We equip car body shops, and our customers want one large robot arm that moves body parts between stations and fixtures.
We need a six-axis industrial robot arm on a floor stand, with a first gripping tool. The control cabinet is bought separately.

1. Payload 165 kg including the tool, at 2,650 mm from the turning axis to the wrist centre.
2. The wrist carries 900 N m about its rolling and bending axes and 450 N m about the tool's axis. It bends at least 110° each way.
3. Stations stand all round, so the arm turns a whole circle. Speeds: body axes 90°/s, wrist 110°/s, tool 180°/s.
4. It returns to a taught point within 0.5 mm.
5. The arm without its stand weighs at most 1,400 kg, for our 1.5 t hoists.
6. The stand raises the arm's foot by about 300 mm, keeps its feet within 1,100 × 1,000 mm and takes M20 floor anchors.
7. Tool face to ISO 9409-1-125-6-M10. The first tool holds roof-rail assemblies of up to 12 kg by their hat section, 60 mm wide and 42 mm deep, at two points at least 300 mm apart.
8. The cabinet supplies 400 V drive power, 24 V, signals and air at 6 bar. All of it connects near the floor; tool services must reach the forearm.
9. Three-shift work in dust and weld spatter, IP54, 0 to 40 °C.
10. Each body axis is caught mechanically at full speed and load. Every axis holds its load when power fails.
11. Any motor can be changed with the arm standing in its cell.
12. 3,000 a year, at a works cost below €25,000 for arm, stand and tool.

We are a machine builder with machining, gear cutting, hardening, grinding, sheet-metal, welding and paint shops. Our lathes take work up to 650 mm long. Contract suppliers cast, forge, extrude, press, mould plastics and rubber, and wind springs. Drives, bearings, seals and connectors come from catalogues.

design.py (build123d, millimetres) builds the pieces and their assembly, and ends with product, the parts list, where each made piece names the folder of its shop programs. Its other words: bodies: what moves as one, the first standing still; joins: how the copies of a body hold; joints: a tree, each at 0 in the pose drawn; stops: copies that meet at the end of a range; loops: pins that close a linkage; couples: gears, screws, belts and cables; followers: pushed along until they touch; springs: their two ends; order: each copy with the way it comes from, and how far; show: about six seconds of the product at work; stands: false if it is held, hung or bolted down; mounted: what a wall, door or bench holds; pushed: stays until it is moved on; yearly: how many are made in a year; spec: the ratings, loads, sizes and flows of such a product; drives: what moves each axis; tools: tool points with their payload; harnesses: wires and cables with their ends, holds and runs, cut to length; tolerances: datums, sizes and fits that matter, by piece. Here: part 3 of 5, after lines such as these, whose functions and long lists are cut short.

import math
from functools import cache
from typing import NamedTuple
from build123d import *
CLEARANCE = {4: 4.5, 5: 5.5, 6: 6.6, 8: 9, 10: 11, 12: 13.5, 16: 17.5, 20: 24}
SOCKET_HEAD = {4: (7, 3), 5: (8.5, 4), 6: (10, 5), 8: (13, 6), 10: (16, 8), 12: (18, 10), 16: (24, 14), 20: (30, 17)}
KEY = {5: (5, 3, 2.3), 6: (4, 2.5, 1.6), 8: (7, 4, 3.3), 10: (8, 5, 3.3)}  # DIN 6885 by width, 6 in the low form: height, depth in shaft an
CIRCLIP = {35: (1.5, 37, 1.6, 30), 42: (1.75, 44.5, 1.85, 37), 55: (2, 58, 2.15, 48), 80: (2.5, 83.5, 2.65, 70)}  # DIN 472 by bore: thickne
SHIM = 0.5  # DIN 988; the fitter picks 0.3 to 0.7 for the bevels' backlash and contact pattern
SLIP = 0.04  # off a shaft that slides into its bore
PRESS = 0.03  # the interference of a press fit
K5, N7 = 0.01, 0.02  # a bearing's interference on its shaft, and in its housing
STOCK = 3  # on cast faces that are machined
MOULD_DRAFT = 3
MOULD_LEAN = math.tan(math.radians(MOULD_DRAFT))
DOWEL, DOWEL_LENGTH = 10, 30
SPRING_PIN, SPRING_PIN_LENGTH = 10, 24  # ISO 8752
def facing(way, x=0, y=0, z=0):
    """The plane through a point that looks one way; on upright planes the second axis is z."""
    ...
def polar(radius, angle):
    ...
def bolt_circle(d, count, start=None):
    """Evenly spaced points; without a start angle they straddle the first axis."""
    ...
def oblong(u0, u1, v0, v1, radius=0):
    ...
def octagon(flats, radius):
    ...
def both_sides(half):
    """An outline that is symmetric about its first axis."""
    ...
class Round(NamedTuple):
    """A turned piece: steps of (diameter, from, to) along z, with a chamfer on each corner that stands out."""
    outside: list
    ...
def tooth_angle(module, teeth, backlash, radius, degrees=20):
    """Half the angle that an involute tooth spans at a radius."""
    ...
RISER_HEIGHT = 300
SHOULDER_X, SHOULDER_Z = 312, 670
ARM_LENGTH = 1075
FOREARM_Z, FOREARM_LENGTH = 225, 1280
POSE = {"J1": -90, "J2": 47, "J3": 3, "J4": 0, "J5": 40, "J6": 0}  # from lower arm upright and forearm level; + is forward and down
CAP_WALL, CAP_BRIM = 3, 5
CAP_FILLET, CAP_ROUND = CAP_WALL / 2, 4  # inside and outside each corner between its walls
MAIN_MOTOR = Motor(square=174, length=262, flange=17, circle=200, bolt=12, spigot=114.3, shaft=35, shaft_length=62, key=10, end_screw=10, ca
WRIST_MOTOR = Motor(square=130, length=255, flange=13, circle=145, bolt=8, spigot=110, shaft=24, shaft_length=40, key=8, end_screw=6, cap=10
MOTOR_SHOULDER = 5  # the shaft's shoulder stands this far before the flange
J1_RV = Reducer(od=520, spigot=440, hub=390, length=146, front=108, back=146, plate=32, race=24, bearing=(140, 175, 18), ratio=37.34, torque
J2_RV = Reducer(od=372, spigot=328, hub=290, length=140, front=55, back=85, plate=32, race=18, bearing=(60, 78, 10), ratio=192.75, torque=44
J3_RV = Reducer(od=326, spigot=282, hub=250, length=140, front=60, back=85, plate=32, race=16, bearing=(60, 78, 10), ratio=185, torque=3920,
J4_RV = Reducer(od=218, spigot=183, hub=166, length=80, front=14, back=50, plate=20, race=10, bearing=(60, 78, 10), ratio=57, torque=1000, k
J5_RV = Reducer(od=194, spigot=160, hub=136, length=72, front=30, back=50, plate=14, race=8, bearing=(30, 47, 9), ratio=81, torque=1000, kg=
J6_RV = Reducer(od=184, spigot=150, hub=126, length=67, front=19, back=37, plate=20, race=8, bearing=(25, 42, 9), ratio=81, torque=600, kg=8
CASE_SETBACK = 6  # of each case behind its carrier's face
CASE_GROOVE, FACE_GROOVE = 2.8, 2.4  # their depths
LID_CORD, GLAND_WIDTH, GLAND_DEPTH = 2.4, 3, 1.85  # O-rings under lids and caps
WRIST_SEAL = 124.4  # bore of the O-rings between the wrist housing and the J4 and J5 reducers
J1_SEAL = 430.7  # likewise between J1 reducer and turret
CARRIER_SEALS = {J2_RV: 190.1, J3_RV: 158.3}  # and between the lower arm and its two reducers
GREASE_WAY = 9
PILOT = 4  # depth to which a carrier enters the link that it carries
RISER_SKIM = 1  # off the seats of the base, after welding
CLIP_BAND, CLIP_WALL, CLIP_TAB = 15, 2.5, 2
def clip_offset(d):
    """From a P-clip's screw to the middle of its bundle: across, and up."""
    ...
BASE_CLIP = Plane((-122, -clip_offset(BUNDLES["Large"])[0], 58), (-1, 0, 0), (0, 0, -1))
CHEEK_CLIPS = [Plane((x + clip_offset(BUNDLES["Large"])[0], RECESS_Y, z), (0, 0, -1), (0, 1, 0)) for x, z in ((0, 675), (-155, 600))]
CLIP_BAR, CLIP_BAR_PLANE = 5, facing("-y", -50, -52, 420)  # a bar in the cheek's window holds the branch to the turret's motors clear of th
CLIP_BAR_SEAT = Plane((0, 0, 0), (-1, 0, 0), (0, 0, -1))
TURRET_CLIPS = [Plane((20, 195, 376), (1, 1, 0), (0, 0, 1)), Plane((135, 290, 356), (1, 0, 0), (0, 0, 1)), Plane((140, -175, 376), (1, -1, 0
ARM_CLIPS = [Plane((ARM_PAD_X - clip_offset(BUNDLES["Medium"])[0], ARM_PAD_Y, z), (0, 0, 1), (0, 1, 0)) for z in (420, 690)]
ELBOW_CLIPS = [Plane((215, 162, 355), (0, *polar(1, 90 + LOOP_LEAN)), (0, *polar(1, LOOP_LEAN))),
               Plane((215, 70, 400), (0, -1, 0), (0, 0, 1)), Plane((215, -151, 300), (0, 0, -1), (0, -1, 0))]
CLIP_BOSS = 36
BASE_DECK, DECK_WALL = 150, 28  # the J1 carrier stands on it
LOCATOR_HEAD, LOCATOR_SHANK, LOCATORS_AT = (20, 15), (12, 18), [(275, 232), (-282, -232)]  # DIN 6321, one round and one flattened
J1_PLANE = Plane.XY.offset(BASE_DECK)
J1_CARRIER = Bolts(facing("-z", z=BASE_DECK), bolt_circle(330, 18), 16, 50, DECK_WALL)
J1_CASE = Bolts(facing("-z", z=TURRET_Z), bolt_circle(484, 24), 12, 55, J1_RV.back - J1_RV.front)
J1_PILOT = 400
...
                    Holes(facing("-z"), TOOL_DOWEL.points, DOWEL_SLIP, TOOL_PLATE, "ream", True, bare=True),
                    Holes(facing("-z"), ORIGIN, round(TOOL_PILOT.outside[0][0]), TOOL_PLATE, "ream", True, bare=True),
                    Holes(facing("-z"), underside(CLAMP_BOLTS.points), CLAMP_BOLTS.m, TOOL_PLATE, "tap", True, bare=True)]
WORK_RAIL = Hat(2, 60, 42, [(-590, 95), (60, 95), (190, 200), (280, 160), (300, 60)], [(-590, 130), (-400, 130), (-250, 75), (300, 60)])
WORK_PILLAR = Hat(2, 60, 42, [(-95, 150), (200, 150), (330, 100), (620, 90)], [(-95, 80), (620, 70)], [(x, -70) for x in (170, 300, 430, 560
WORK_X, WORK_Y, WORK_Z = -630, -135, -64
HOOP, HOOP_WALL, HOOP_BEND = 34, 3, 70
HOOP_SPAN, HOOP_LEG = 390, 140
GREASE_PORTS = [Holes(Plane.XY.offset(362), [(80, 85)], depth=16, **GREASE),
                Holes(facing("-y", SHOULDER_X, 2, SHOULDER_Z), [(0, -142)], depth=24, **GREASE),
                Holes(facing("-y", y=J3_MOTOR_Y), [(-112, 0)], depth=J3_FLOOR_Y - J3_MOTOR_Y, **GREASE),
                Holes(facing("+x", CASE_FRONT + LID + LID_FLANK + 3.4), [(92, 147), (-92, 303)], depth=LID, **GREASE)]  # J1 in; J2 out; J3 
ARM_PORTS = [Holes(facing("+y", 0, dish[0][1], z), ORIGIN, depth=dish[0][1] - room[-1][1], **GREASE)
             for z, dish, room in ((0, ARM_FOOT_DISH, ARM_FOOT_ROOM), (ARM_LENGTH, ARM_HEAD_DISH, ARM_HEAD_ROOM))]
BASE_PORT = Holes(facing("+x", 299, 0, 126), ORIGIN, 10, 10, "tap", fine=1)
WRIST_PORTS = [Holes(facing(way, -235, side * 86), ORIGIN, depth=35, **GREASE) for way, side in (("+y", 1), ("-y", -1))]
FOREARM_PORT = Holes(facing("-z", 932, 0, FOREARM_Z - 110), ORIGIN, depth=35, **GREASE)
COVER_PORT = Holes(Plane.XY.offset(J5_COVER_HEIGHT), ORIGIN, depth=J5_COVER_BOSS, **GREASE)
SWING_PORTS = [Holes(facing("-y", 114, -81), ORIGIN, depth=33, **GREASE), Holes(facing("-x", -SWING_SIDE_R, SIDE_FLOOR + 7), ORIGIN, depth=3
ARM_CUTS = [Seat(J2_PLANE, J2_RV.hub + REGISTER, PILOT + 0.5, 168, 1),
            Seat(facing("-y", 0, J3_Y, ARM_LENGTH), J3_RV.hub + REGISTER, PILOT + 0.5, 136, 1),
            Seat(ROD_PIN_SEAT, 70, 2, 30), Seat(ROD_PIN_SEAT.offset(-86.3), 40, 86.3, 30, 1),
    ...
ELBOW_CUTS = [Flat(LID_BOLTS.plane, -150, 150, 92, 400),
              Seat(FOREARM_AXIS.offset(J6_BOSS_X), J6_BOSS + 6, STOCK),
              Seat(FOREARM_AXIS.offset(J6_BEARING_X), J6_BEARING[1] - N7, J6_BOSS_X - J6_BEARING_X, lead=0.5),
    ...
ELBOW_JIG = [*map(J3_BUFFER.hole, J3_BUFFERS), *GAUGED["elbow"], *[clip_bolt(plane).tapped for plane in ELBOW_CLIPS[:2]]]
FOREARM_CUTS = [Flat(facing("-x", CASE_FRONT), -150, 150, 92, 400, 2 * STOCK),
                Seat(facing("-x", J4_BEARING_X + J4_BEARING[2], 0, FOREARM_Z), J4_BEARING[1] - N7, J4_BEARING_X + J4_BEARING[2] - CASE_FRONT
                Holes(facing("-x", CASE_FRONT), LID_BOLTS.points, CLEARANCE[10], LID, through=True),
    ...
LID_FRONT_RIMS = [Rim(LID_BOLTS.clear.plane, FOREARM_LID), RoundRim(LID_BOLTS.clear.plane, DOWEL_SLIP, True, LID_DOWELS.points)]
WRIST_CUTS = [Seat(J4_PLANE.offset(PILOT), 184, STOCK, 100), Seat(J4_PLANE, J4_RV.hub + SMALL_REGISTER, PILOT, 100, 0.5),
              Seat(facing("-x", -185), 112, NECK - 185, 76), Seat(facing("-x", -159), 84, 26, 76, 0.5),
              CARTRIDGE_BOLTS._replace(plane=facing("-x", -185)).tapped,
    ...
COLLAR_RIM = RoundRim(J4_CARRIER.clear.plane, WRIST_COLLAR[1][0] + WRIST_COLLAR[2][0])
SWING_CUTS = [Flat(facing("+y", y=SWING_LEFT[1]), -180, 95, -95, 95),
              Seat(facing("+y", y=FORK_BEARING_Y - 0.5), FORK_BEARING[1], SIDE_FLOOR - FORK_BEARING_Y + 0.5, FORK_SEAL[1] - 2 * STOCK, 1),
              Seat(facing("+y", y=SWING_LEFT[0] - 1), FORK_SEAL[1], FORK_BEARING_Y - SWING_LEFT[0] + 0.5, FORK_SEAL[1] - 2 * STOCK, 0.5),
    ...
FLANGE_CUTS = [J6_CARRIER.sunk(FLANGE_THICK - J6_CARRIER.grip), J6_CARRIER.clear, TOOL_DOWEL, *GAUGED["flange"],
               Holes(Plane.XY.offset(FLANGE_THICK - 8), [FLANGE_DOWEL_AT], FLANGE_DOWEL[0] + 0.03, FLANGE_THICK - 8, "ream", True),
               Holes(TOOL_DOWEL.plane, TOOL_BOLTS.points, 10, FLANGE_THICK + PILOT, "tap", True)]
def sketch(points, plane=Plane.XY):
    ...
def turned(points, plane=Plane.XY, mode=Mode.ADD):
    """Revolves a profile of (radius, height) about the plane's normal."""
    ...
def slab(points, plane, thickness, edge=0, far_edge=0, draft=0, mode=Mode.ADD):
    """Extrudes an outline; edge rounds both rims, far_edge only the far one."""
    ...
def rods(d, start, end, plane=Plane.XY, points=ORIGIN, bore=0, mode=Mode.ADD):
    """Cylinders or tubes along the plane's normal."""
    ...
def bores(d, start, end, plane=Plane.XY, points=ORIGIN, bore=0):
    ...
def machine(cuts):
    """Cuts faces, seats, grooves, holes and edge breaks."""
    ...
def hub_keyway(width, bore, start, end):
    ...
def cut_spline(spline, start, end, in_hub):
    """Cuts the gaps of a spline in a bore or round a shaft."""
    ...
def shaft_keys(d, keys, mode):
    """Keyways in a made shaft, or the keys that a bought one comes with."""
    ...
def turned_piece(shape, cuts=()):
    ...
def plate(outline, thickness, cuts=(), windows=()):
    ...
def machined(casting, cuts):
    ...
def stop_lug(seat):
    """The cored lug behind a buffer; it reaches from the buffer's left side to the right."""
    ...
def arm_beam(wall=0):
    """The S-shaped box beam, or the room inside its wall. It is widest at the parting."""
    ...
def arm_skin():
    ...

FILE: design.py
@cache
def arm_room():
    with BuildPart() as room:
        add(arm_beam(ARM_WALL))
        bores(2 * ARM_FOOT_R + 4, 100, 300, facing("+y"))
        bores(2 * ARM_HEAD_R + 4, 100, 300, facing("+y", z=ARM_LENGTH))
        for pad in STOP_PADS:
            slab(oblong(-38, 38, -60, 60, 10), pad.offset(-34), 34, mode=Mode.SUBTRACT)
        rods(ARM_CORE_HOLE, -60, STOCK + 1, ARM_PAD, ARM_CORE_HOLES)
    return room.part


@cache
def arm_casting():
    with BuildPart() as arm:
        add(arm_skin())
        add(arm_room(), mode=Mode.SUBTRACT)
    return arm.part


def make_lower_arm():
    return machined(arm_casting(), ARM_CUTS)


def hat_section(hat):
    t, half, top, brim = hat.sheet, hat.width / 2, hat.height, max(y for _, y in hat.right + hat.left) + 1
    side = [(half - t, top - t, t), (half - t, 0, 2 * t), (brim, 0), (brim, t), (half, t, t), (half, top, 2 * t)]
    start, end = hat.right[0][0], hat.right[-1][0]
    with BuildPart() as folded:
        slab(side + [(-y, *rest) for y, *rest in reversed(side)], Plane.YZ.offset(start), end - start)
        slab([(x, -y) for x, y in hat.right] + hat.left[::-1], Plane.XY, top, mode=Mode.INTERSECT)
        if hat.holes:
            bores(hat.hole, 0, t, points=hat.holes)
    return folded.part


def make_cable_guard():
    return hat_section(GUARD)


# ---------------------------------------------------------------- balancer

def make_balancer_can():
    with BuildPart() as can:
        rods(CAN, CAN_FROM, CAN_TO, bore=CAN_BORE)
        machine(CAN_SEATS)
    return can.part


def make_can_boss():
    return turned_piece(CAN_BOSS)


def make_front_cover():
    return turned_piece(FRONT_COVER, [TIE_CLEAR])


def make_rear_cover():
    return turned_piece(REAR_COVER, [TIE_TAPPED, JACK_HOLE])


def make_tie_rod():
    return turned_piece(TIE)


def make_balancer_rod():
    return turned_piece(ROD)


def make_piston():
    return turned_piece(PISTON, [PISTON_NECK, PISTON_VENTS])


def make_rod_eye():
    return plate(EYE_OUTLINE, EYE_WIDTH, [*EYE_CUTS, EYE_LOCK])


def make_trunnion():
    return turned_piece(TRUNNION, [TRUNNION_BOLTS.clear])


def make_rod_pin():
    return turned_piece(ROD_PIN, ROD_PIN_CUTS)


def coil_spring(spring, length):
    with BuildPart() as coil:
        rods(spring["outer"], 0, length, bore=spring["outer"] - 2 * spring["wire"])
    return coil.part


def make_outer_spring():
    return coil_spring(OUTER_SPRING, SPRING_LENGTH)


def make_inner_spring():
    return coil_spring(INNER_SPRING, SPRING_LENGTH - 2 * SPRING_STEP)


# ---------------------------------------------------------------- elbow and forearm

@cache
def elbow_casting():
    with BuildPart() as elbow:
        slab(oblong(-CASE_HALF, CASE_HALF, CASE_BOTTOM, CASE_TOP, 45), facing("+x", CASE_REAR + 3), CASE_FRONT - CASE_REAR - 6, edge=8)
        slab(CASE_LID, facing("+x", CASE_FRONT - 15), 15 + STOCK)
        slab([(-135, 250, 10), (1, 250, 4), (1, 113, 10), (135, 113, 10), (135, 384, 24), (-135, 384, 24)], facing("-x", CASE_REAR + 10), 10 + STOCK)
        slab(ELBOW_POCKET, facing("-y", y=ELBOW_POCKET_Y[1]), ELBOW_POCKET_Y[1] - ELBOW_POCKET_Y[0], mode=Mode.SUBTRACT)
        slab(ELBOW_CHIN, facing("-y", y=CASE_HALF + 1), 2 * CASE_HALF + 2, mode=Mode.SUBTRACT)
        slab(ELBOW_WEB, facing("-y", y=ELBOW_WEB_Y[1]), ELBOW_WEB_Y[1] - ELBOW_WEB_Y[0], edge=6)
        slab(ELBOW_GUSSET, Plane.XY.offset(CASE_BOTTOM + 3), 16, edge=4)
        turned(ELBOW_BARREL, facing("+y"))
        for seat in J3_BUFFERS:
            stop_lug(seat)
        bores(348, J3_FLANGE_Y + STOCK, 200, facing("+y"))
        for clip in ELBOW_CLIPS:
            turned([(0, 0), (CLIP_BOSS / 2 - 3, 0, 3), (CLIP_BOSS / 2, -40), (0, -40)], clip)
        turned(ELBOW_ROOM, facing("+y"), Mode.SUBTRACT)
        slab(GEAR_ROOM, facing("+x", GEAR_ROOM_FLOOR), 100, edge=3, mode=Mode.SUBTRACT)
        rods(J6_BOSS, GEAR_ROOM_FLOOR - 1, J6_BOSS_X + STOCK, FOREARM_AXIS)
        rods(SEALING_CAP_BOSS, CASE_REAR - STOCK, CASE_REAR + 10, FOREARM_AXIS)
        for motor in WRIST_MOTORS:
            bores(100, -30, 10, motor)
    return elbow.part


def make_elbow_housing():
    return machined(elbow_casting(), ELBOW_CUTS + ELBOW_JIG)


def make_outlet_bracket():
    leg, wall = OUTLET_LEG, OUTLET_WALL
    with BuildPart() as angle:
        slab([(0, 0), (leg, 0), (leg, wall), (wall, wall), (wall, leg), (0, leg)], Plane.XY.offset(-OUTLET_LENGTH / 2), OUTLET_LENGTH)
        machine([OUTLET_BOLTS.clear, OUTLETS])
    return angle.part


def drafted_between(rear, front):
    """Leans the forearm's end faces away from its parting."""
    side = [(rear + 4, FOREARM_Z - 220), (rear, FOREARM_Z), (rear + 4, FOREARM_Z + 220), (front - 4, FOREARM_Z + 220), (front, FOREARM_Z), (front - 4, FOREARM_Z - 220)]
    slab(side, facing("-y", y=200), 400, mode=Mode.INTERSECT)


@cache
def lid_field(face):
    """The raised middle of the forearm's lid, drafted both ways from the parting."""
    (_, low, r), _, (half, high, _), _ = LID_FIELD
    foot = LID_FLANK / 2 + 1
    side = [(half + foot - 0.5, low - foot - FOREARM_Z, r + foot), (half + foot + 0.7, 0), (half + foot - 0.5, high + foot - FOREARM_Z, r + foot)]
    with BuildPart() as field:
        for lean, mode in ((1.1, Mode.ADD), (-1.1, Mode.INTERSECT)):
            plane = Plane(facing("+x", face - 1, 0, FOREARM_Z).location * Rot(lean, 0, 0))
            with BuildPart(mode=mode):
                outline = side + [(-u, *rest) for u, *rest in reversed(side)]
                slab(outline, plane, LID_FLANK + 1, draft=45)
                slab(outline, plane.offset(-10), 10)
    return field.part


def forearm_skin():
    with BuildPart() as skin:
        slab(FOREARM_LID, facing("+x", CASE_FRONT - 2 * STOCK), LID + 4 * STOCK)
        face = CASE_FRONT + LID + 4.7
        drafted_between(CASE_FRONT - 2 * STOCK, face)
        add(lid_field(face))
        turned(FOREARM_SKIN, FOREARM_AXIS)
        drafted_between(CASE_FRONT - 2 * STOCK, J4_FLANGE_X + STOCK + 1)
        for x, _ in FOREARM_PADS.points[::2]:
            slab(oblong(x - 18, x + 18, -34, 34, 14), FOREARM_PADS.plane.offset(-20), 20, far_edge=3, draft=10)
        turned([(0, 0), (11, 0, 2), (15, -26), (0, -26)], FOREARM_PORT.plane)
    return skin.part


@cache
def forearm_casting():
    with BuildPart() as forearm:
        add(forearm_skin())
        turned(FOREARM_ROOM, FOREARM_AXIS, Mode.SUBTRACT)
    return forearm.part


def make_forearm():
    return machined(forearm_casting(), FOREARM_CUTS + LID_FRONT_RIMS)


def spur_gear(gear, cuts=()):
    """A tooth is centred on +x, over the keyway."""
    pitch = gear.module * gear.teeth / 2
    root, tip = pitch - 1.25 * gear.module, pitch + 1.1 * gear.module
    foot = max(pitch * math.cos(math.radians(20)), pitch - gear.module)
    flank = [polar(r, math.degrees(tooth_angle(gear.module, gear.teeth, gear.backlash, r)) - 180 / gear.teeth) for r in (root, foot, pitch, tip)]
    other = [(x, -y) for x, y in flank]
    with BuildSketch() as gap:
        with BuildLine():
            Polyline(flank[1], flank[0], other[0], other[1])
            ThreePointArc(*flank[1:])
            ThreePointArc(*other[1:])
            Line(flank[3], other[3])
        make_face()
    with BuildPart() as wheel:
        turned(gear.blank.profile)
        with BuildSketch(Plane.XY.offset(gear.face[0] - 1)):
            with PolarLocations(0, gear.teeth, 180 / gear.teeth):
                add(gap.sketch)
        extrude(amount=gear.face[1] - gear.face[0] + 2, mode=Mode.SUBTRACT)
        if gear.key:
            hub_keyway(gear.key, *gear.bore)
        machine(cuts)
    return wheel.part


def make_j1_centre_gear():
    return spur_gear(J1_WHEEL, [J1_WHEEL_BOLTS.clear])


def make_j1_pinion():
    return spur_gear(J1_PINION)


def make_j4_wheel():
    return spur_gear(J4_WHEEL, [J5_CIRCLIP])


def make_j5_wheel():
    return spur_gear(J5_WHEEL)


def make_j5_wheel_spacer():
    return turned_piece(J5_SPACER)


def make_j6_wheel():
    return spur_gear(J6_WHEEL)


def make_j4_pinion():
    return spur_gear(J4_PINION)


def make_j5_pinion():
    return spur_gear(J5_PINION)


def make_j6_pinion():
    return spur_gear(J6_PINION)


def make_side_gear():
    return spur_gear(SIDE_GEAR, [SIDE_GEAR_HOLES])


def lengths(shape):
    """The rear length of a drive shaft, with a spigot, and the front one with its socket."""
    (d, start, stop), (bore, rear, front) = max(shape.outside), shape.inside[0]
    k, seam, lap = shape.outside.index((d, start, stop)), rear + SHAFT_SEAM, (d + bore) // 2
    return (Round([*shape.outside[:k], (d, start, seam), (lap - SLIP, seam, seam + SHAFT_LAP)], [(bore, rear, seam + SHAFT_LAP)], shape.chamfer),
            Round([(d, seam, stop), *shape.outside[k + 1:]], [(lap, seam, seam + SHAFT_LAP + 1), (bore, seam + SHAFT_LAP + 1, front)], shape.chamfer))


def drive_shaft(shape, keys):
    """A tube with its wheel pressed and keyed on at the rear."""
    with BuildPart() as shaft:
        turned(lengths(shape)[0].profile)
        shaft_keys(wheel_seat(shape, keys), keys, Mode.SUBTRACT)
    return shaft.part


def shaft_end(shape, spline):
    """Its spline slides, and so leaves the forearm free to grow with heat."""
    with BuildPart() as end:
        turned(lengths(shape)[1].profile)
        cut_spline(spline, *shape.outside[-1][1:], in_hub=False)
    return end.part


def wheel_seat(shape, keys):
    return next(round(d) for d, start, end in shape.outside if start < keys[2][0] < end)


def make_j4_shaft():
    return drive_shaft(J4_SHAFT, J4_KEYS)


def make_j4_shaft_end():
    return shaft_end(J4_SHAFT, J4_SPLINE)


def make_j5_shaft():
    return drive_shaft(J5_SHAFT, J5_KEYS)


def make_j5_shaft_end():
    return shaft_end(J5_SHAFT, J5_SPLINE)


def make_j6_shaft():
    return machined(drive_shaft(J6_SHAFT, J6_KEYS), [J6_SHAFT_TAPPED])


def make_j6_shaft_end():
    return shaft_end(J6_SHAFT, J6_SPLINE)


# ---------------------------------------------------------------- wrist

@cache
def wrist_casting():
    sections = [sketch(oblong(right, left, -half, half, corner), facing("+x", -back)) for back, right, left, half, corner in NECK_ROWS]
    with BuildPart() as housing:
        loft(sections)
        turned(WRIST_COLLAR, facing("-x"))
        with BuildSketch(J4_CARRIER.plane.offset(J4_CARRIER.grip + STOCK)):
            with PolarLocations(WRIST_FLUTE[0], len(J4_CARRIER.points), 180 / len(J4_CARRIER.points)):
                SlotOverall(*WRIST_FLUTE[1:])
        extrude(amount=42, mode=Mode.SUBTRACT)
        turned(COLLAR_NOTCH, J4_PLANE.offset(-J4_CARRIER.grip - COLLAR_SLOT), Mode.SUBTRACT)
        turned([(0, BARREL_RIGHT - STOCK), (BARREL_R, BARREL_RIGHT - STOCK), (BARREL_R, BARREL_LEFT + STOCK, 8), (0, BARREL_LEFT + STOCK)], facing("+y"))
        slab(oblong(-21, 21, -12, 12, 8), NECK_TAPPED.plane.offset(-12), 12, far_edge=1.5, draft=5)
        turned(NECK_ROOM, facing("-x"), Mode.SUBTRACT)
        turned(BARREL_ROOM, facing("+y"), Mode.SUBTRACT)
    return housing.part


def make_wrist_housing():
    return machined(wrist_casting(), [*WRIST_CUTS, NECK_TAPPED, COLLAR_RIM])

@cache
def swing_casting():
    with BuildPart() as swing:
        slab(SWING_BRIDGE, facing("-y", y=SWING_LEFT[0] + 4), SWING_LEFT[0] - SWING_RIGHT[1] + 8)
        rods(J6_RV.od - 2, 0, SWING_FRONT, facing("+x"), mode=Mode.INTERSECT)
        turned([(0, 126), (86, 126), (J6_RV.od / 2, 130), (J6_RV.od / 2, SWING_FRONT + STOCK), (0, SWING_FRONT + STOCK)], facing("+x"))
        turned([(0, SWING_RIGHT[0] - STOCK), (SWING_RING_R, SWING_RIGHT[0] - STOCK), (SWING_RING_R, SWING_RIGHT[1], 6), (0, SWING_RIGHT[1])], facing("+y"))
        slab(both_sides([(25, -97), (SWING_FRONT - 3, -58, 10)]), facing("-y", y=SWING_RIGHT[1] - 1), 24, edge=5)
        slab(both_sides([(-SWING_SIDE_R, -SWING_SIDE_R - 10, SWING_SIDE_R - 3), (LAYSHAFT_X + 72, -68, 64)]),
             facing("-y", y=SWING_LEFT[1] + STOCK), SWING_LEFT[1] + STOCK - SWING_LEFT[0], far_edge=6)
        bores(J5_RV.spigot - 8, -100, SWING_RIGHT[1] + 1, facing("+y"))
        slab(side_outline(), facing("-y", y=120), 120 - SIDE_FLOOR, mode=Mode.SUBTRACT)
        bores(FORK_SEAL[1] - 2 * STOCK, SWING_LEFT[0], SIDE_FLOOR, facing("+y"))
        bores(J6_RV.spigot - 8, SWING_FRONT - 28, 170, facing("+x"))
        slab(SWING_POCKET, facing("-y", y=29), 78, edge=3, mode=Mode.SUBTRACT)
    return swing.part


def make_swing_body():
    return machined(swing_casting(), SWING_CUTS)


def make_fork_journal():
    return turned_piece(JOURNAL, JOURNAL_CUTS)


def make_side_cover():
    return plate(SIDE_COVER_OUTLINE, SIDE_COVER, [SIDE_COVER_BOLTS._replace(plane=Plane.XY).clear])


def j5_cover_casting():
    brim, grip, top = J5_RV.od / 2, J5_COVER_BOLTS.grip, J5_COVER / 2 - J5_COVER_HEIGHT * MOULD_LEAN
    with BuildPart() as cover:
        turned([(brim, 0), (brim - 0.2, grip), (J5_COVER / 2 - 0.2, grip, 1), (top, J5_COVER_HEIGHT, 14), (0, J5_COVER_HEIGHT), *J5_COVER_ROOM])
        bores(CLEARANCE[J5_COVER_BOLTS.m], 0, grip, points=J5_COVER_BOLTS.points)
    return cover.part


def make_j5_cover():
    return machined(j5_cover_casting(), [J5_COVER_BORE, COVER_PORT])


def encoder_cap(motor):
    """An eight-sided foot under a round crown."""
    (crown, step), height = motor.cap_step, motor.cap_height
    with BuildPart() as cap:
        slab(octagon(motor.cap + 20, motor.cap_corner + 10), Plane.XY, CAP_BRIM, draft=MOULD_DRAFT)
        for wall, corner, mode in ((0, CAP_ROUND, Mode.ADD), (CAP_WALL, CAP_FILLET, Mode.SUBTRACT)):
            r = crown / 2 - wall
            slab(octagon(motor.cap - 2 * wall, motor.cap_corner - wall), Plane.XY, step - wall, far_edge=corner, draft=MOULD_DRAFT, mode=mode)
            turned([(0, 0), (r + step * MOULD_LEAN, 0), (r - (height - step) * MOULD_LEAN, height - wall, 17 - wall), (0, height - wall)], mode=mode)
        for z, radius in ((CAP_BRIM, CAP_FILLET), (step, CAP_FILLET), (step - CAP_WALL, CAP_ROUND)):
            ledge = cap.faces().filter_by(Plane.XY).filter_by_position(Axis.Z, z - 0.1, z + 0.1)[0]
            fillet(ledge.inner_wires().edges(), radius)
        bores(CLEARANCE[motor.cap_bolts.m], 0, CAP_BRIM, points=motor.cap_bolts.points)
        machine([motor.cap_gland])
        fillet(cap.edges().filter_by_position(Axis.Z, GLAND_DEPTH - 0.05, GLAND_DEPTH + 0.05), CAP_FILLET / 2)
    return cap.part


def make_main_encoder_cap():
    return encoder_cap(MAIN_MOTOR)


def make_wrist_encoder_cap():
    return encoder_cap(WRIST_MOTOR)


def bevel_line(mitre, shank):
    """The outside of a bevel gear's blank, from its toe back."""
    return [*mitre.head, (shank.outside[0][0] / 2, mitre.back), *shank.line()[2:]]


def bevel_gear(mitre, shank, spline=None, cuts=()):
    """A tooth is centred on +x."""
    with BuildPart() as gap:
        loft([sketch(mitre.gap(z), Plane.XY.offset(z)) for z in (mitre.front - 1, mitre.back + 1)], ruled=True)
    with BuildPart() as gear:
        turned(bevel_line(mitre, shank) + (shank.line(True)[::-1] or [(0, shank.outside[-1][2]), (0, mitre.front)]))
        with PolarLocations(0, mitre.teeth, 180 / mitre.teeth):
            add(gap.part, mode=Mode.SUBTRACT)
        if spline:
            cut_spline(spline, *min(shank.inside)[1:], in_hub=True)
        machine(cuts)
    return gear.part


def make_j5_bevel_shaft():
    return bevel_gear(J5_MITRE, J5_BEVEL_SHAFT, J5_SPLINE, [QUILL_CIRCLIP])


def make_j5_bevel_gear():
    return bevel_gear(J5_MITRE, J5_BEVEL, J5_STUB)


def make_j6_bevel_shaft():
    with BuildPart() as shaft:
        add(bevel_gear(J6_MITRE, J6_BEVEL_SHAFT, cuts=[HUB_TAPPED]))
        shaft_keys(BEVEL_STUB, BEVEL_KEYS, Mode.SUBTRACT)
    return shaft.part


def make_j6_bevel_gear():
    return bevel_gear(J6_MITRE, J6_BEVEL, J6_STUB)


def make_bearing_cartridge():
    return turned_piece(CARTRIDGE, [CARTRIDGE_BOLTS.clear])


def make_j6_coupling():
    with BuildPart() as coupling:
        turned(COUPLING.profile)
        hub_keyway(BEVEL_KEYS[0], *COUPLING.inside[0])
        cut_spline(J6_SPLINE, *COUPLING.inside[1][1:], in_hub=True)
        machine([COUPLING_RELIEF])
    return coupling.part


def make_inner_spacer():
    return turned_piece(INNER_SPACER)


def make_outer_spacer():
    return turned_piece(OUTER_SPACER)


def make_tool_flange():
    return turned_piece(TOOL_FLANGE, FLANGE_CUTS)


# ---------------------------------------------------------------- handling tool

def make_tool_plate():
    return plate(TOOL_PLATE_OUTLINE, TOOL_PLATE, TOOL_PLATE_HOLES + TOOL_PLATE_RIMS)


def make_tool_pilot():
    return turned_piece(TOOL_PILOT)


def make_roof_rail():
    return hat_section(WORK_RAIL)


def make_pillar():
    return hat_section(WORK_PILLAR)


def make_clamp_body():
    """Head, cylinder and fixed jaw of a power clamp."""
    web = WORK_Y + WORK_RAIL.width / 2
    head = [(30, 0), (30, 90, 8), (web - 10, 100, 22), (web - 10, 20, 6), (web, 0), (web, WORK_Z + 10, 3), (-82, WORK_Z + 10, 8), (-82, 0)]
    with BuildPart() as body:
        slab(oblong(-40, 40, -75, 25, 6), Plane.XY, CLAMP_FOOT)
        slab(head, Plane.YZ.offset(-CLAMP_WIDTH / 2), CLAMP_WIDTH)
        slab(oblong(-20, 20, 28, 80, 12), facing("+y", y=30), 125, far_edge=3)
        rods(14, -CLAMP_WIDTH / 2 - 12, CLAMP_WIDTH / 2 + 12, Plane.YZ, [(web + 15, 72)])
        bores(CLEARANCE[CLAMP_BOLTS.m], 0, CLAMP_FOOT, points=CLAMP_HOLES)
    return body.part


def make_clamp_arm():
    web, pivot = WORK_Y - WORK_RAIL.width / 2, WORK_Y + WORK_RAIL.width / 2 + 15
    outline = [(pivot + 16, 56, 15), (pivot + 16, 88, 15), (web + 20, 88, 30), (web - 18, 20, 30), (web - 18, WORK_Z + 10, 6), (web, WORK_Z + 10, 3), (web, 14, 12), (web + 30, 56, 12)]
    with BuildPart() as arm:
        slab(outline, Plane.YZ.offset(-CLAMP_WIDTH / 2 - 9), CLAMP_WIDTH + 18)
        slab(both_sides([(pivot + 20, -CLAMP_WIDTH / 2 - 9), (web + 30, -CLAMP_WIDTH / 2 - 9), (web + 10, -11), (web - 20, -11)]),
             Plane((0, 0, WORK_Z), (0, 1, 0), (0, 0, 1)), 160, mode=Mode.INTERSECT)
        slab(oblong(-CLAMP_WIDTH / 2 - 1, CLAMP_WIDTH / 2 + 1, pivot - 32, pivot + 20), Plane.XY, 100, mode=Mode.SUBTRACT)
        bores(14, -CLAMP_WIDTH, CLAMP_WIDTH, Plane.YZ, [(pivot, 72)])
    return arm.part


def make_grab_frame():
    """Two hoops of tube, one lying and one hanging, welded along their bars."""
    half = HOOP_SPAN / 2
    with BuildPart() as hoop:
        with BuildLine(Plane.XZ):
            FilletPolyline((-half, -HOOP_LEG), (-half, 0), (half, 0), (half, -HOOP_LEG), radius=HOOP_BEND)
        with BuildSketch(Plane((-half, 0, -HOOP_LEG))):
            Circle(HOOP / 2)
            Circle(HOOP / 2 - HOOP_WALL, mode=Mode.SUBTRACT)
        sweep()
    with BuildPart() as frame:
        with Locations(Rot(90, 0, 0), Pos(0, -HOOP - 2)):
            add(hoop.part)
        with Locations((0, -HOOP / 2 - 1)):
            Box(HOOP_SPAN - 2 * HOOP_BEND - 20, 6, 10)
    return frame.part


# ---------------------------------------------------------------- bought: servo motors, their insides

def motor_bearing(motor):
    """Bore, outside and width of its two bearings, and where they stand."""
    return (motor.shaft + 6, motor.shaft + 40, 16), (4, motor.length - 72)


def make_motor_stator(motor):
    half, flat = motor.square / 2, motor.circle / 2 - SOCKET_HEAD[motor.bolt][0] / 2 - 2
    cut = flat * math.sqrt(2) - half
    (bore, outside, width), stations = motor_bearing(motor)
    with BuildPart() as stator:
        slab(oblong(-half, half, -half, half, 14), Plane.XY, motor.flange)
        slab(both_sides([(-half, -cut, 6), (-cut, -half, 6), (cut, -half, 6), (half, -cut, 6)]), Plane.XY.offset(motor.flange), motor.length - motor.flange)
        rods(motor.spigot - SLIP, -4, 0)
        for (x, y, z), d in zip(motor.sockets, (26, 16)):
            slab(oblong(-d / 2 - 3, d / 2 + 3, -d / 2 - 3, d / 2 + 3, 3), facing("+y", x, half - 1, z), 4)
            rods(d, -12, 0, facing("+y", x, y, z))
        wall, iron = 0.42 * motor.square, 0.28 * motor.square
        front, rear = stations
        turned([(0, -4), (bore / 2 + 0.5, -4), (bore / 2 + 0.5, front), (outside / 2, front), (outside / 2, front + width), (wall, front + width),
                (wall, 48), (iron, 48), (iron, rear - 28), (wall, rear - 28), (wall, rear), (outside / 2, rear), (outside / 2, rear + width),
                (bore / 2 + 4, rear + width), (bore / 2 + 4, rear + 20), (wall - 4, rear + 20), (wall - 4, motor.length - 14), (7, motor.length - 14),
                (7, motor.length), (0, motor.length)], mode=Mode.SUBTRACT)
        bores(motor.seal + 8.4, 0, FACE_GROOVE, bore=motor.seal)
        bores(CLEARANCE[motor.bolt], 0, motor.flange, points=bolt_circle(motor.circle, 4))
        bores(4, motor.length - 9, motor.length, points=motor.cap_bolts.points)
    return stator.part


def make_motor_rotor(motor):
    (bore, _, width), (front, rear) = motor_bearing(motor)
    with BuildPart() as rotor:
        turned(Round([(motor.shaft - 0.01, -motor.shaft_length, -MOTOR_SHOULDER), (bore - SLIP, -MOTOR_SHOULDER, front + width + 0.05),
                      (bore + 6, front + width + 0.05, 48), (0.56 * motor.square - 1.6, 48, rear - 28), (bore + 6, rear - 28, rear - 0.05),
                      (bore - SLIP, rear - 0.05, rear + 22), (0.6 * motor.square, rear + 22, rear + 26), (12, rear + 26, motor.length + 20)]).profile)
        shaft_keys(motor.shaft, (motor.key, motor.shaft_length - 12, (-motor.shaft_length / 2 - 3,)), Mode.ADD)
        bores(motor.end_screw, -motor.shaft_length, -motor.shaft_length + 20)
    return rotor.part


def make_motor_winding(motor):
    with BuildPart() as winding:
        turned(oblong(0.29 * motor.square, 0.41 * motor.square, 0, 24, 6))
    return winding.part


def make_motor_brake(motor):
    with BuildPart() as brake:
        rods(0.84 * motor.square - 8, motor.length - 52, motor.length - 14, bore=motor.shaft + 10)
        bores(0.6 * motor.square + 2, motor.length - 50.2, motor.length - 45.8)
    return brake.part


def make_pulse_coder():
    with BuildPart() as coder:
        rods(72, 0, 30)
        bores(13, 0, 22)
    return coder.part


def make_coder_board():
    with BuildPart() as board:
        rods(68, 30, 31.6)
        with Locations((0, 0, 32.4), (20, 8, 32.4)):
            Box(14, 14, 1.6)
    return board.part


# ---------------------------------------------------------------- bought: cycloidal reducers, their teeth and pins

def seal_stations(rv):
    """Where the O-rings lie on the case's spigots."""
    return [rv.front - 10] * (rv is J5_RV) + [rv.back + 9]


def make_reducer_case(rv, bolts):
    start, end = rv.discs
    with BuildPart() as case:
        turned(Round([(rv.spigot - SLIP, CASE_SETBACK, rv.length)], [(rv.hub + 8, CASE_SETBACK, CASE_SETBACK + 7), (rv.hub + 1, CASE_SETBACK + 7, rv.plate + 0.1),
                      (rv.hub, rv.plate + 0.1, start), (rv.hub - rv.race, start, end), (rv.hub, end, rv.length)]).profile)
        turned(Round([(rv.od, rv.front, rv.back)], [(rv.spigot - 4, rv.front, rv.back)], 1).profile)
        bores(CLEARANCE[bolts.m], rv.front, rv.back, points=bolts.points)
        if rv is J1_RV:
            rods(J1_PILOT - SLIP, rv.length - 1, rv.length + 7, bore=rv.hub + 2)
            bores(J1_SEAL + 9.6, rv.length - CASE_GROOVE, rv.length, bore=J1_SEAL)
        else:
            for z in seal_stations(rv):
                bores(rv.spigot + 1, z - 2.4, z + 2.4, bore=rv.spigot - 2 * CASE_GROOVE)
        if rv is J5_RV:
            bores(14, rv.front + bolts.grip, rv.back, points=bolts.points)
            bores(J5_COVER_BOLTS.m, rv.back - 11, rv.back, points=J5_COVER_BOLTS.points)
    return case.part


def carrier_posts(rv, play=0, mode=Mode.ADD):
    """The three posts that pass through the discs, or their windows."""
    inner, outer = rv.bore / 2 + rv.crank_gear - play, rv.hub / 2 - rv.race + play - (0 if rv is J5_RV else 6)
    with BuildSketch(Plane.XY.offset(rv.discs[0])) as posts:
        with PolarLocations(0, 3):
            Polygon((0, 0), polar(rv.hub, -32 - play), polar(rv.hub, 32 + play), align=None)
        Circle(outer, mode=Mode.INTERSECT)
        Circle(inner, mode=Mode.SUBTRACT)
    extrude(posts.sketch, rv.discs[1] - rv.discs[0], mode=mode)


def make_reducer_carrier(rv, bolts):
    start, end = rv.discs
    journal = rv.hub - 2 * rv.race - SLIP
    with BuildPart() as carrier:
        turned(Round([(rv.hub - SLIP, 0, rv.plate - 0.05), (journal, rv.plate - 0.05, start)]).profile)
        turned(Round([(journal, end, end + rv.race + 0.05), (rv.hub - rv.race, end + rv.race + 0.05, rv.length)]).profile)
        carrier_posts(rv, -0.5)
        if rv is J5_RV:
            rods(BARREL_BORE - SLIP, -PILOT, 0)
            bores(CLEARANCE[bolts.m] - 0.5, 0, rv.length, points=bolts.points)
            bores(SPRING_PIN, 0, J5_PINS.depth, points=J5_PINS.points)
        else:
            bores(bolts.m, 0, bolts.tapped.depth, points=bolts.points)
        bores(rv.bore + 2, 12 if rv is J1_RV else -PILOT if rv in (J4_RV, J5_RV) else 4, rv.length)
        bores(rv.bearing[1], rv.bearings_at[0], rv.bearings_at[1] + rv.bearing[2])
        bores(0.8 * rv.crank_gear, rv.plate, rv.length, points=rv.cranks)
        bores(2 * rv.crank_gear + 2, rv.length - rv.race / 2 - 2, rv.length, points=rv.cranks)
        if rv is J1_RV:
            bores(100, 0, 12)
            bores(PIPE_BOLTS.m, 0, PIPE_BOLTS.tapped.depth, points=PIPE_BOLTS.points)
            bores(GREASE_WAY, 0, rv.plate, points=[(J1_OUTLET_R, 0)])
            bores(SPRING_PIN, 0, J1_PIN.depth, points=J1_PIN.points)
            machine([J1_OUTLET_GLAND])
        if rv in CARRIER_SEALS:
            bores(GREASE_WAY, 0, start, points=bolt_circle(rv.bore + 2 * rv.crank_gear - GREASE_WAY, 3, 0))
            bores(CARRIER_SEALS[rv] + 9.6, 0, CASE_GROOVE, bore=CARRIER_SEALS[rv])
        if rv in (J4_RV, J5_RV):
            bores(WRIST_SEAL + 8.4, 0, FACE_GROOVE, bore=WRIST_SEAL)
        if rv is J6_RV:
            bores(FLANGE_DOWEL[0], 0, FLANGE_DOWEL[1] / 2, points=[FLANGE_DOWEL_AT])
    return carrier.part


def make_reducer_discs(rv):
    """One of the two cycloidal discs."""
    start, end = rv.discs
    with BuildPart() as disc:
        rods(rv.hub - rv.race - 1, start + 0.3, (start + end) / 2 - 0.3, bore=rv.bore + 4)
        carrier_posts(rv, 1, Mode.SUBTRACT)
        bores(1.2 * rv.crank_gear, start, end, points=rv.cranks)
    return disc.part


def make_reducer_crank(rv):
    start, end = rv.discs
    gear = rv.length - rv.race / 2 - 1
    return turned_piece(Round([(0.8 * rv.crank_gear, rv.plate, start), (1.2 * rv.crank_gear, start, end), (0.8 * rv.crank_gear, end, gear),
                               (2 * rv.crank_gear, gear, rv.length - 1)]))


def make_reducer_input(rv):
    with BuildPart() as shaft:
        rods(rv.bore + 3, rv.plate + 0.05, rv.bearings_at[1] - 0.05)
        d = rv.bore - SLIP
        if rv is J1_RV:
            top = J1_WHEEL_Z - BASE_DECK
            rods(d, 14, top)
            bores(104, 0, top)
            bores(J1_WHEEL_BOLTS.m, top - J1_WHEEL_BOLTS.tapped.depth, top, points=J1_WHEEL_BOLTS.points)
        elif rv is J4_RV:
            rods(d, 6, rv.length)
            bores(42, 0, rv.length)
            bores(J4_SPLINE.hub, 40, rv.length)
            cut_spline(J4_SPLINE, 40, rv.length, in_hub=True)
        elif rv is J5_RV:
            rods(d, SHIM - 6, rv.length)
            rods(J5_STUB.shaft - SLIP, -24, SHIM - 6)
            cut_spline(J5_STUB, -24, SHIM - 6, in_hub=False)
            bores(6, -24, -8)
        elif rv is J6_RV:
            shoulder, tip = rv.length + 2 - SHIM, rv.length + 16
            rods(d, 6, shoulder)
            rods(J6_STUB.shaft - SLIP, shoulder, tip)
            cut_spline(J6_STUB, shoulder, tip, in_hub=False)
            bores(5, tip - 13, tip)
        else:
            motor = J2_Y - J2_MOTOR_Y if rv is J2_RV else J3_Y - J3_MOTOR_Y
            socket = motor - MAIN_MOTOR.shaft_length - 2, motor - MOTOR_SHOULDER - 1
            rods(d, 6, socket[1])
            bores(MAIN_MOTOR.shaft, *socket)
            hub_keyway(MAIN_MOTOR.key, MAIN_MOTOR.shaft, *socket)
    return shaft.part


# ---------------------------------------------------------------- bought: standard parts

@cache
def make_screw(m, length):
    head, key = SOCKET_HEAD[m]
    with BuildPart() as screw:
        turned([(0, -length), (m / 2 - 0.5, -length), (m / 2, 0.5 - length), (m / 2, 0), (head / 2, 0), (head / 2, 0.9 * m), (head / 2 - 0.09 * m, m), (0, m)])
        with BuildSketch(Plane.XY.offset(m)):
            RegularPolygon(key / 2, 6, major_radius=False)
        extrude(amount=-0.55 * m, mode=Mode.SUBTRACT)
    return screw.part


@cache
def make_ring(bore, outside, width):
    with BuildPart() as ring:
        rods(outside, 0, width, bore=bore)
    return ring.part


def make_bush(bore, outside, width):
    """Wrapped bushes are sold oversize."""
    return make_ring(bore, outside + PRESS, width)


def make_needle_bearing(bore, outside, width):
    return make_ring(bore + 0.03, outside + PRESS, width)


def race_of(bore, outside, width):
    """The middle of a bearing's balls as (radius, z), and their diameter."""
    return ((bore + outside) / 4, width / 2), 0.28 * (outside - bore)


def bearing_ring(size, bore, outside):
    (radius, z), ball = race_of(*size)
    with BuildPart() as ring:
        rods(outside, 0, size[2], bore=bore)
        with Locations((0, 0, z)):
            Torus(radius, ball / 2 + 0.03, mode=Mode.SUBTRACT)
    return ring.part


def make_inner_ring(bore, outside, width):
    return bearing_ring((bore, outside, width), bore, bore + 0.32 * (outside - bore))


def make_outer_ring(bore, outside, width):
    return bearing_ring((bore, outside, width), outside - 0.32 * (outside - bore), outside)


def make_balls(bore, outside, width):
    (radius, z), ball = race_of(bore, outside, width)
    with BuildPart() as balls:
        with Locations((0, 0, z)):
            Torus(radius, ball / 2)
    return balls.part


def make_nut(m, flats, height):
    with BuildPart() as nut:
        with BuildSketch():
            RegularPolygon(flats / 2, 6, major_radius=False)
            Circle(m / 2, mode=Mode.SUBTRACT)
        extrude(amount=height)
    return nut.part


def make_ring_nut():
    bore, outside, width = RING_NUT
    with BuildPart() as nut:
        turned([(bore / 2, 0), (29, 0), (outside / 2, 3), (outside / 2, width), (bore / 2, width)])
        with PolarLocations(outside / 2, 4):
            Box(5, 6, 3 * width, mode=Mode.SUBTRACT)
    return nut.part


@cache
def make_o_ring(bore, cord):
    with BuildPart() as ring:
        Torus((bore + cord) / 2, cord / 2)
    return ring.part


def make_lid_ring(gland):
    """An O-ring as it lies in its groove."""
    path = sketch(gland.outline, Plane.XY.offset(LID_CORD / 2 - GLAND_DEPTH)).wire()
    with BuildPart() as ring:
        with BuildSketch(Plane(path @ 0, z_dir=path % 0)):
            Circle(LID_CORD / 2)
        sweep(path=path)
    return ring.part


def make_lip_seal(shaft, outside, width):
    r, room = shaft / 2, (outside + PRESS - shaft) / 2
    with BuildPart() as seal:
        turned([(r + a * room, b * width) for a, b in ((0.22, 0), (0.93, 0), (1, 0.1), (1, 1), (0.72, 1), (0.72, 0.28), (0.36, 0.28), (0.36, 0.95), (0.23, 0.95), (0, 0.72), (0.2, 0.28))])
    return seal.part


def make_sealing_cap(bore, width):
    r = (bore + PRESS) / 2
    with BuildPart() as cap:
        turned([(r - 2, 0), (r - 0.3, 0), (r, 1), (r, width, 0.5), (0, width), (0, width - 1.5), (r - 2, width - 1.5)])
    return cap.part


def make_wiper(rod, outside, width):
    r, seat = rod / 2, (outside + PRESS) / 2
    with BuildPart() as wiper:
        turned([(r + 1, 0), (seat - 0.4, 0), (seat, 0.7), (seat, width), (r + 2.5, width), (r + 0.6, width + 3), (r, width + 3), (r + 1, width - 1)])
    return wiper.part


@cache
def make_key(width, length):
    with BuildPart() as key:
        with BuildSketch():
            SlotOverall(length, width)
        extrude(amount=KEY[width][0])
    return key.part


def make_circlip(bore):
    thickness, groove, _, opening = CIRCLIP[bore]
    with BuildPart() as clip:
        rods(groove, 0, thickness, bore=opening)
        with Locations((0, -groove / 2)):
            Box(bore / 6, bore / 3, 3 * thickness, mode=Mode.SUBTRACT)
    return clip.part


def make_buffer(size):
    stud, r, top = size.stud / 2, BUFFER / 2, BUFFER_LENGTH - BUFFER_CAP
    with BuildPart() as buffer:
        turned([(0, -BUFFER_STUD), (stud, -BUFFER_STUD), (stud, 0), (r, 0), (r, top), (r - size.wall, top), (r - size.wall, 4), (0, 4)])
    return buffer.part


def make_buffer_cap(size):
    r, under = BUFFER / 2, BUFFER_LENGTH - BUFFER_CAP
    with BuildPart() as cap:
        turned([(0, under - 4), (r - size.wall, under - 4), (r - size.wall, under), (r, under), (r, BUFFER_LENGTH, 3), (0, BUFFER_LENGTH)])
    return cap.part


def make_locating_pin(flattened):
    (head, high), (shank, deep) = LOCATOR_HEAD, LOCATOR_SHANK
    with BuildPart() as pin:
        turned([(0, 0), (head / 2 - SLIP / 2, 0), (head / 2 - SLIP / 2, high - 6), (head / 2 - 1.6, high), (0, high)])
        if flattened:
            slab([(8, 0), (0, 14), (-8, 0), (0, -14)], Plane.XY, high, mode=Mode.INTERSECT)
        turned(Round([(shank + N7, -deep, 1)]).profile)
    return pin.part


def make_grease_nipple():
    with BuildPart() as nipple:
        turned([(0, -5.5), (5, -5.5), (5, 0), (3, 3), (2.45, 5.8), (3.25, 6.8), (3.25, 7.9), (1.6, 10.5), (0, 10.5)])
        with BuildSketch():
            RegularPolygon(5.5, 6, major_radius=False)
        extrude(amount=3)
    return nipple.part


@cache
def make_grub(d, length):
    """A set screw or a screw plug."""
    with BuildPart() as grub:
        rods(d, -length, 0)
        with BuildSketch():
            RegularPolygon(d / 4, 6, major_radius=False)
        extrude(amount=-0.4 * length, mode=Mode.SUBTRACT)
    return grub.part


def make_collar_screw():
    r, length, (collar, height), (key, depth) = J6_SHAFT_TAPPED.d / 2, COLLAR_SCREW_LENGTH, COLLAR_SCREW_HEAD, COLLAR_SCREW_SOCKET
    with BuildPart() as screw:
        turned([(0, -length), (r - 0.5, -length), (r, 0.5 - length), (r, 0), (collar / 2, 0), (collar / 2, height - 0.5), (collar / 2 - 0.5, height), (0, height)])
        with BuildSketch(Plane.XY.offset(height)):
            RegularPolygon(key / 2, 6, major_radius=False)
        extrude(amount=-depth, mode=Mode.SUBTRACT)
    return screw.part


@cache
def make_bulkhead(passage=0, mouth=8):
    """An air union or a socket that goes through a wall, with a mouth at each end."""
    rear, front = BULKHEAD_ENDS
    with BuildPart() as fitting:
        turned(Round([(BULKHEAD["d"], rear, 0), (15, 0, front)]).profile)
        with BuildSketch():
            RegularPolygon(9.5, 6, major_radius=False)
        extrude(amount=6)
        bores(mouth, rear, rear + 12)
        bores(mouth, front - 12, front)
        if passage:
            bores(passage, rear, front)
    return fitting.part


@cache
def make_clip(d):
    across, up = clip_offset(d)
    with BuildPart() as clip:
        slab(oblong(-CLIP_BAND / 2, CLIP_BAND / 2, -8, across, 2), Plane.XY, CLIP_TAB)
        rods(d + 2 * CLIP_WALL - 0.2, -CLIP_BAND / 2, CLIP_BAND / 2, Plane.YZ, [(across, up)], d)
        bores(CLEARANCE[6], 0, CLIP_TAB)
    return clip.part


def make_base_socket(size):
    (long, high), (w, h) = size.flange, size.body
    with BuildPart() as socket:
        slab(oblong(-long / 2, long / 2, -high / 2, high / 2, 4), Plane.XY, SOCKET_BOLTS.grip)
        slab(oblong(-w / 2 - 3, w / 2 + 3, -h / 2 - 3, h / 2 + 3, 4), Plane.XY, 28)
        slab(oblong(-w / 2, w / 2, -h / 2, h / 2, 3), Plane.XY.offset(-SOCKET_DEPTH), SOCKET_DEPTH)
        slab(oblong(-w / 2, w / 2, -h / 2, h / 2, 2), Plane.XY.offset(16), 12, mode=Mode.SUBTRACT)
        bores(CLEARANCE[4], 0, SOCKET_BOLTS.grip, points=size.holes)
    return socket.part


def make_battery_box():
    body, brim = BATTERY_BOX / 2, BATTERY_FLANGE / 2
    with BuildPart() as box:
        slab(oblong(-brim, brim, -brim, brim, 4), Plane.XY, BATTERY_BOLTS.grip)
        slab(oblong(-body, body, -body, body, 4), Plane.XY.offset(-CELL_LENGTH), CELL_LENGTH)
        bores(CELL_D + 1.4, BATTERY_BOLTS.grip - CELL_LENGTH, BATTERY_BOLTS.grip, points=CELLS_AT)
        bores(4, -5, BATTERY_BOLTS.grip)
        bores(CLEARANCE[4], 0, BATTERY_BOLTS.grip, points=BATTERY_BOLTS.points)
    return box.part


def make_battery_lid():
    body = BATTERY_BOX / 2
    with BuildPart() as lid:
        slab(oblong(-body, body, -body, body, 8), Plane.XY, 4, far_edge=2)
        bores(CLEARANCE[4], 0, 4)
    return lid.part


def make_cell():
    return turned_piece(Round([(CELL_D, 0, CELL_LENGTH - 1.5), (9, CELL_LENGTH - 1.5, CELL_LENGTH)]))


def make_dowel(d=DOWEL, length=DOWEL_LENGTH):
    """Ground to m6."""
    return turned_piece(Round([(d + 0.012, 0, length)]))


def make_spring_pin():
    """As it sits in its hole, with the slot toward -y."""
    with BuildPart() as pin:
        rods(SPRING_PIN + PRESS, 0, SPRING_PIN_LENGTH)
        chamfer(pin.edges().filter_by(GeomType.CIRCLE), 1)
        bores(0.6 * SPRING_PIN, 0, SPRING_PIN_LENGTH)
        slab(oblong(-0.6, 0.6, -SPRING_PIN, 0), Plane.XY, SPRING_PIN_LENGTH, mode=Mode.SUBTRACT)
    return pin.part


def make_diamond_pin(d, length):
    """Its upper half is relieved toward the flange's register, so that it only clocks."""
    with BuildPart() as pin:
        rods(2 * d, 0, length / 2)
        slab([(0.7 * d, 0), (0, 0.4 * d), (-0.7 * d, 0), (0, -0.4 * d)], Plane.XY, length)
        add(make_dowel(d, length), mode=Mode.INTERSECT)
    return pin.part


# ---------------------------------------------------------------- where the links stand

RISER = Rot(0, 0, 90)
BASE = RISER * Pos(0, 0, RISER_HEIGHT - RISER_SKIM)
TURRET = BASE * Rot(0, 0, POSE["J1"])
AT_J2 = TURRET * Pos(SHOULDER_X, 0, SHOULDER_Z)
ARM = AT_J2 * Rot(0, POSE["J2"], 0)
AT_J3 = ARM * Pos(0, 0, ARM_LENGTH)
ELBOW = AT_J3 * Rot(0, POSE["J3"], 0)

AT_J4 = ELBOW * Pos(FOREARM_LENGTH, 0, FOREARM_Z)
WRIST = AT_J4 * Rot(POSE["J4"], 0, 0)
SWING = WRIST * Rot(0, POSE["J5"], 0)
HAND = SWING * Rot(POSE["J6"], 0, 0)
FLANGE = HAND * facing("+x", J6_X).location
TOOL = FLANGE * Pos(0, 0, FLANGE_THICK) * Rot(180, 0, 0)
PANEL_FACE = BASE * PANEL_PLANE.location
J1_STOP = BASE * TROUGHS[1].plane.location
BUFFERS = [link * seat.location for link, seats in ((J1_STOP, SHUTTLE_SEATS), (TURRET, J2_BUFFERS), (ELBOW, J3_BUFFERS)) for seat in seats]
LOCATORS = [BASE * Plane((*at, 0), Vector(LOCATORS_AT[0]) - LOCATORS_AT[1]).location for at in LOCATORS_AT]
BATTERY = PANEL_FACE * BATTERY_BOLTS.plane.location
OUTLET = ELBOW * OUTLET_PLANE.location
AIR_IN = PANEL_FACE * Pos(*AIR_INLET.points[0], PANEL)
TOOL_SOCKET, AIR_OUT = [OUTLET * OUTLETS.plane.location * Pos(*point) for point in OUTLETS.points]

PULL = (TURRET.inverse() * ARM * CRANK_TURN * Pos(-CRANK, BALANCER_Y, 0)).position - Vector(TRUNNION_X, BALANCER_Y, TRUNNION_Z)
BALANCER = TURRET * Pos(TRUNNION_X, BALANCER_Y, TRUNNION_Z) * Rot(0, math.degrees(math.atan2(PULL.X, PULL.Z)), 0)
PULL_ROD = BALANCER * Pos(0, 0, PULL.length)
EYE = PULL_ROD * Plane((0, -EYE_WIDTH / 2, 0), (0, 0, 1), (0, 1, 0)).location
SPRING_LENGTH = SPRING_SEAT - PULL.length - PISTON_AT
SPRINGS = PULL_ROD * Pos(0, 0, PISTON_AT + SPRING_LENGTH) * Rot(180, 0, 0)
CAN_SIDES = [BALANCER * facing(way).location for way in ("+y", "-y")]
EYE_SIDES = [PULL_ROD * facing(way).offset(EYE_WIDTH / 2).location for way in ("+y", "-y")]


def meshed(place, teeth, mate, mate_teeth):
    """Turns a spur gear about its axis until its teeth fall into those of its mate, whose axis is parallel."""
    toward, back = (place.inverse() * mate).position, (mate.inverse() * place).position
    same = Plane(place).z_dir.dot(Plane(mate).z_dir)
    passed = math.degrees(math.atan2(back.Y, back.X)) * mate_teeth
    return place * Rot(0, 0, (math.degrees(math.atan2(toward.Y, toward.X)) + (180 + same * passed) / teeth) % (360 / teeth))


MAIN_STATORS = [TURRET * J1_MOTOR.location, TURRET * J2_MOTOR.location, ELBOW * J3_MOTOR.location]
WRIST_STATORS = [ELBOW * plane.location for plane in WRIST_MOTORS]
MOTORS = [(MAIN_MOTOR, at) for at in MAIN_STATORS] + [(WRIST_MOTOR, at) for at in WRIST_STATORS]
FLIP = Rot(180, 0, 0)
CENTRE_GEAR = TURRET * Pos(0, 0, J1_WHEEL_Z)
J5_SPIN, J6_SPIN = 180 / J5_MITRE.teeth, 180 / J6_MITRE.teeth
J5_QUILL, J6_QUILL = [WRIST * Rot(spin, 0, 0) * facing("+x").location * FLIP for spin in (J5_SPIN, J6_SPIN)]
SHAFTS = [ELBOW * FOREARM_AXIS.location * Rot(0, 0, spin) for spin in (0, POSE["J4"] + J5_SPIN, POSE["J4"] + J6_SPIN)]
PINIONS = [meshed(stator * FLIP, pinion.teeth, mate, wheel.teeth) for stator, pinion, mate, wheel in
           zip([MAIN_STATORS[0], *WRIST_STATORS], (J1_PINION, J4_PINION, J5_PINION, J6_PINION), [CENTRE_GEAR, *SHAFTS], (J1_WHEEL, J4_WHEEL, J5_WHEEL, J6_WHEEL))]
J5_INPUT = WRIST * facing("-y").location
CROSS_SHAFT = WRIST * facing("+y").location
LAYSHAFT = meshed(SWING * facing("+y", LAYSHAFT_X).location, SIDE_GEAR.teeth, CROSS_SHAFT, SIDE_GEAR.teeth)
LAYSHAFT_SPIN = ((SWING * facing("+y", LAYSHAFT_X).location).inverse() * LAYSHAFT).orientation.Z
J6_INPUT = SWING * facing("+x", LAYSHAFT_X).location * Rot(0, 0, J6_SPIN - LAYSHAFT_SPIN)
BEVEL_SHAFTS = [J6_QUILL, CROSS_SHAFT, LAYSHAFT]

# For each axis: the reducer, the places of its case and carrier, and the screws through each with the link that they are measured in.
GEARING = {"J1": (J1_RV, TURRET * J1_PLANE.location, BASE * J1_PLANE.location, (J1_CASE, TURRET), (J1_CARRIER, BASE)),
           "J2": (J2_RV, AT_J2 * J2_PLANE.location, ARM * J2_PLANE.location, (J2_CASE, TURRET), (J2_CARRIER, ARM)),
           "J3": (J3_RV, ELBOW * J3_PLANE.location, AT_J3 * J3_PLANE.location, (J3_CASE, ELBOW), (J3_CARRIER, ARM)),
           "J4": (J4_RV, AT_J4 * J4_PLANE.location, WRIST * J4_PLANE.location, (J4_CASE, ELBOW), (J4_CARRIER, WRIST)),
           "J5": (J5_RV, SWING * J5_PLANE.location, WRIST * J5_PLANE.location, (J5_CASE, SWING), (J5_CARRIER, WRIST)),
           "J6": (J6_RV, SWING * J6_PLANE.location, HAND * J6_PLANE.location, (J6_CASE, SWING), (J6_CARRIER, FLANGE))}
LINKS = {"base": BASE, "turret": TURRET, "arm": ARM, "elbow": ELBOW}
CLIP_ROWS = {"Large cable clip": {"base": [BASE_CLIP], "turret": CHEEK_CLIPS},
             "Medium cable clip": {"turret": TURRET_CLIPS[:2], "arm": ARM_CLIPS, "elbow": ELBOW_CLIPS[:2]},
             "Small cable clip": {"turret": [Plane(CLIP_BAR_PLANE.location * CLIP_BAR_SEAT.location), TURRET_CLIPS[2]], "elbow": ELBOW_CLIPS[2:]}}
CLIPS = [(f"{name}-{k}", LINKS[link] * plane.location, link) for name, row in CLIP_ROWS.items()
         for k, (link, plane) in enumerate([(link, plane) for link, planes in row.items() for plane in planes], 1)]


def mouths(link, port):
    return [link * port.plane.location * Pos(*point) for point in port.points]


# Inlet and outlet of each gear room
PORTS = [mouths(TURRET, GREASE_PORTS[0]) + mouths(BASE, BASE_PORT), mouths(ARM, ARM_PORTS[0]) + mouths(TURRET, GREASE_PORTS[1]),
         mouths(ARM, ARM_PORTS[1]) + mouths(ELBOW, GREASE_PORTS[2]), mouths(ELBOW, GREASE_PORTS[3]), mouths(ELBOW, FOREARM_PORT) + mouths(WRIST, WRIST_PORTS[1]),
         mouths(WRIST, WRIST_PORTS[0]) + mouths(SWING * J5_COVER_BOLTS.plane.location, COVER_PORT), mouths(SWING, SWING_PORTS[0]) + mouths(SWING, SWING_PORTS[1])]
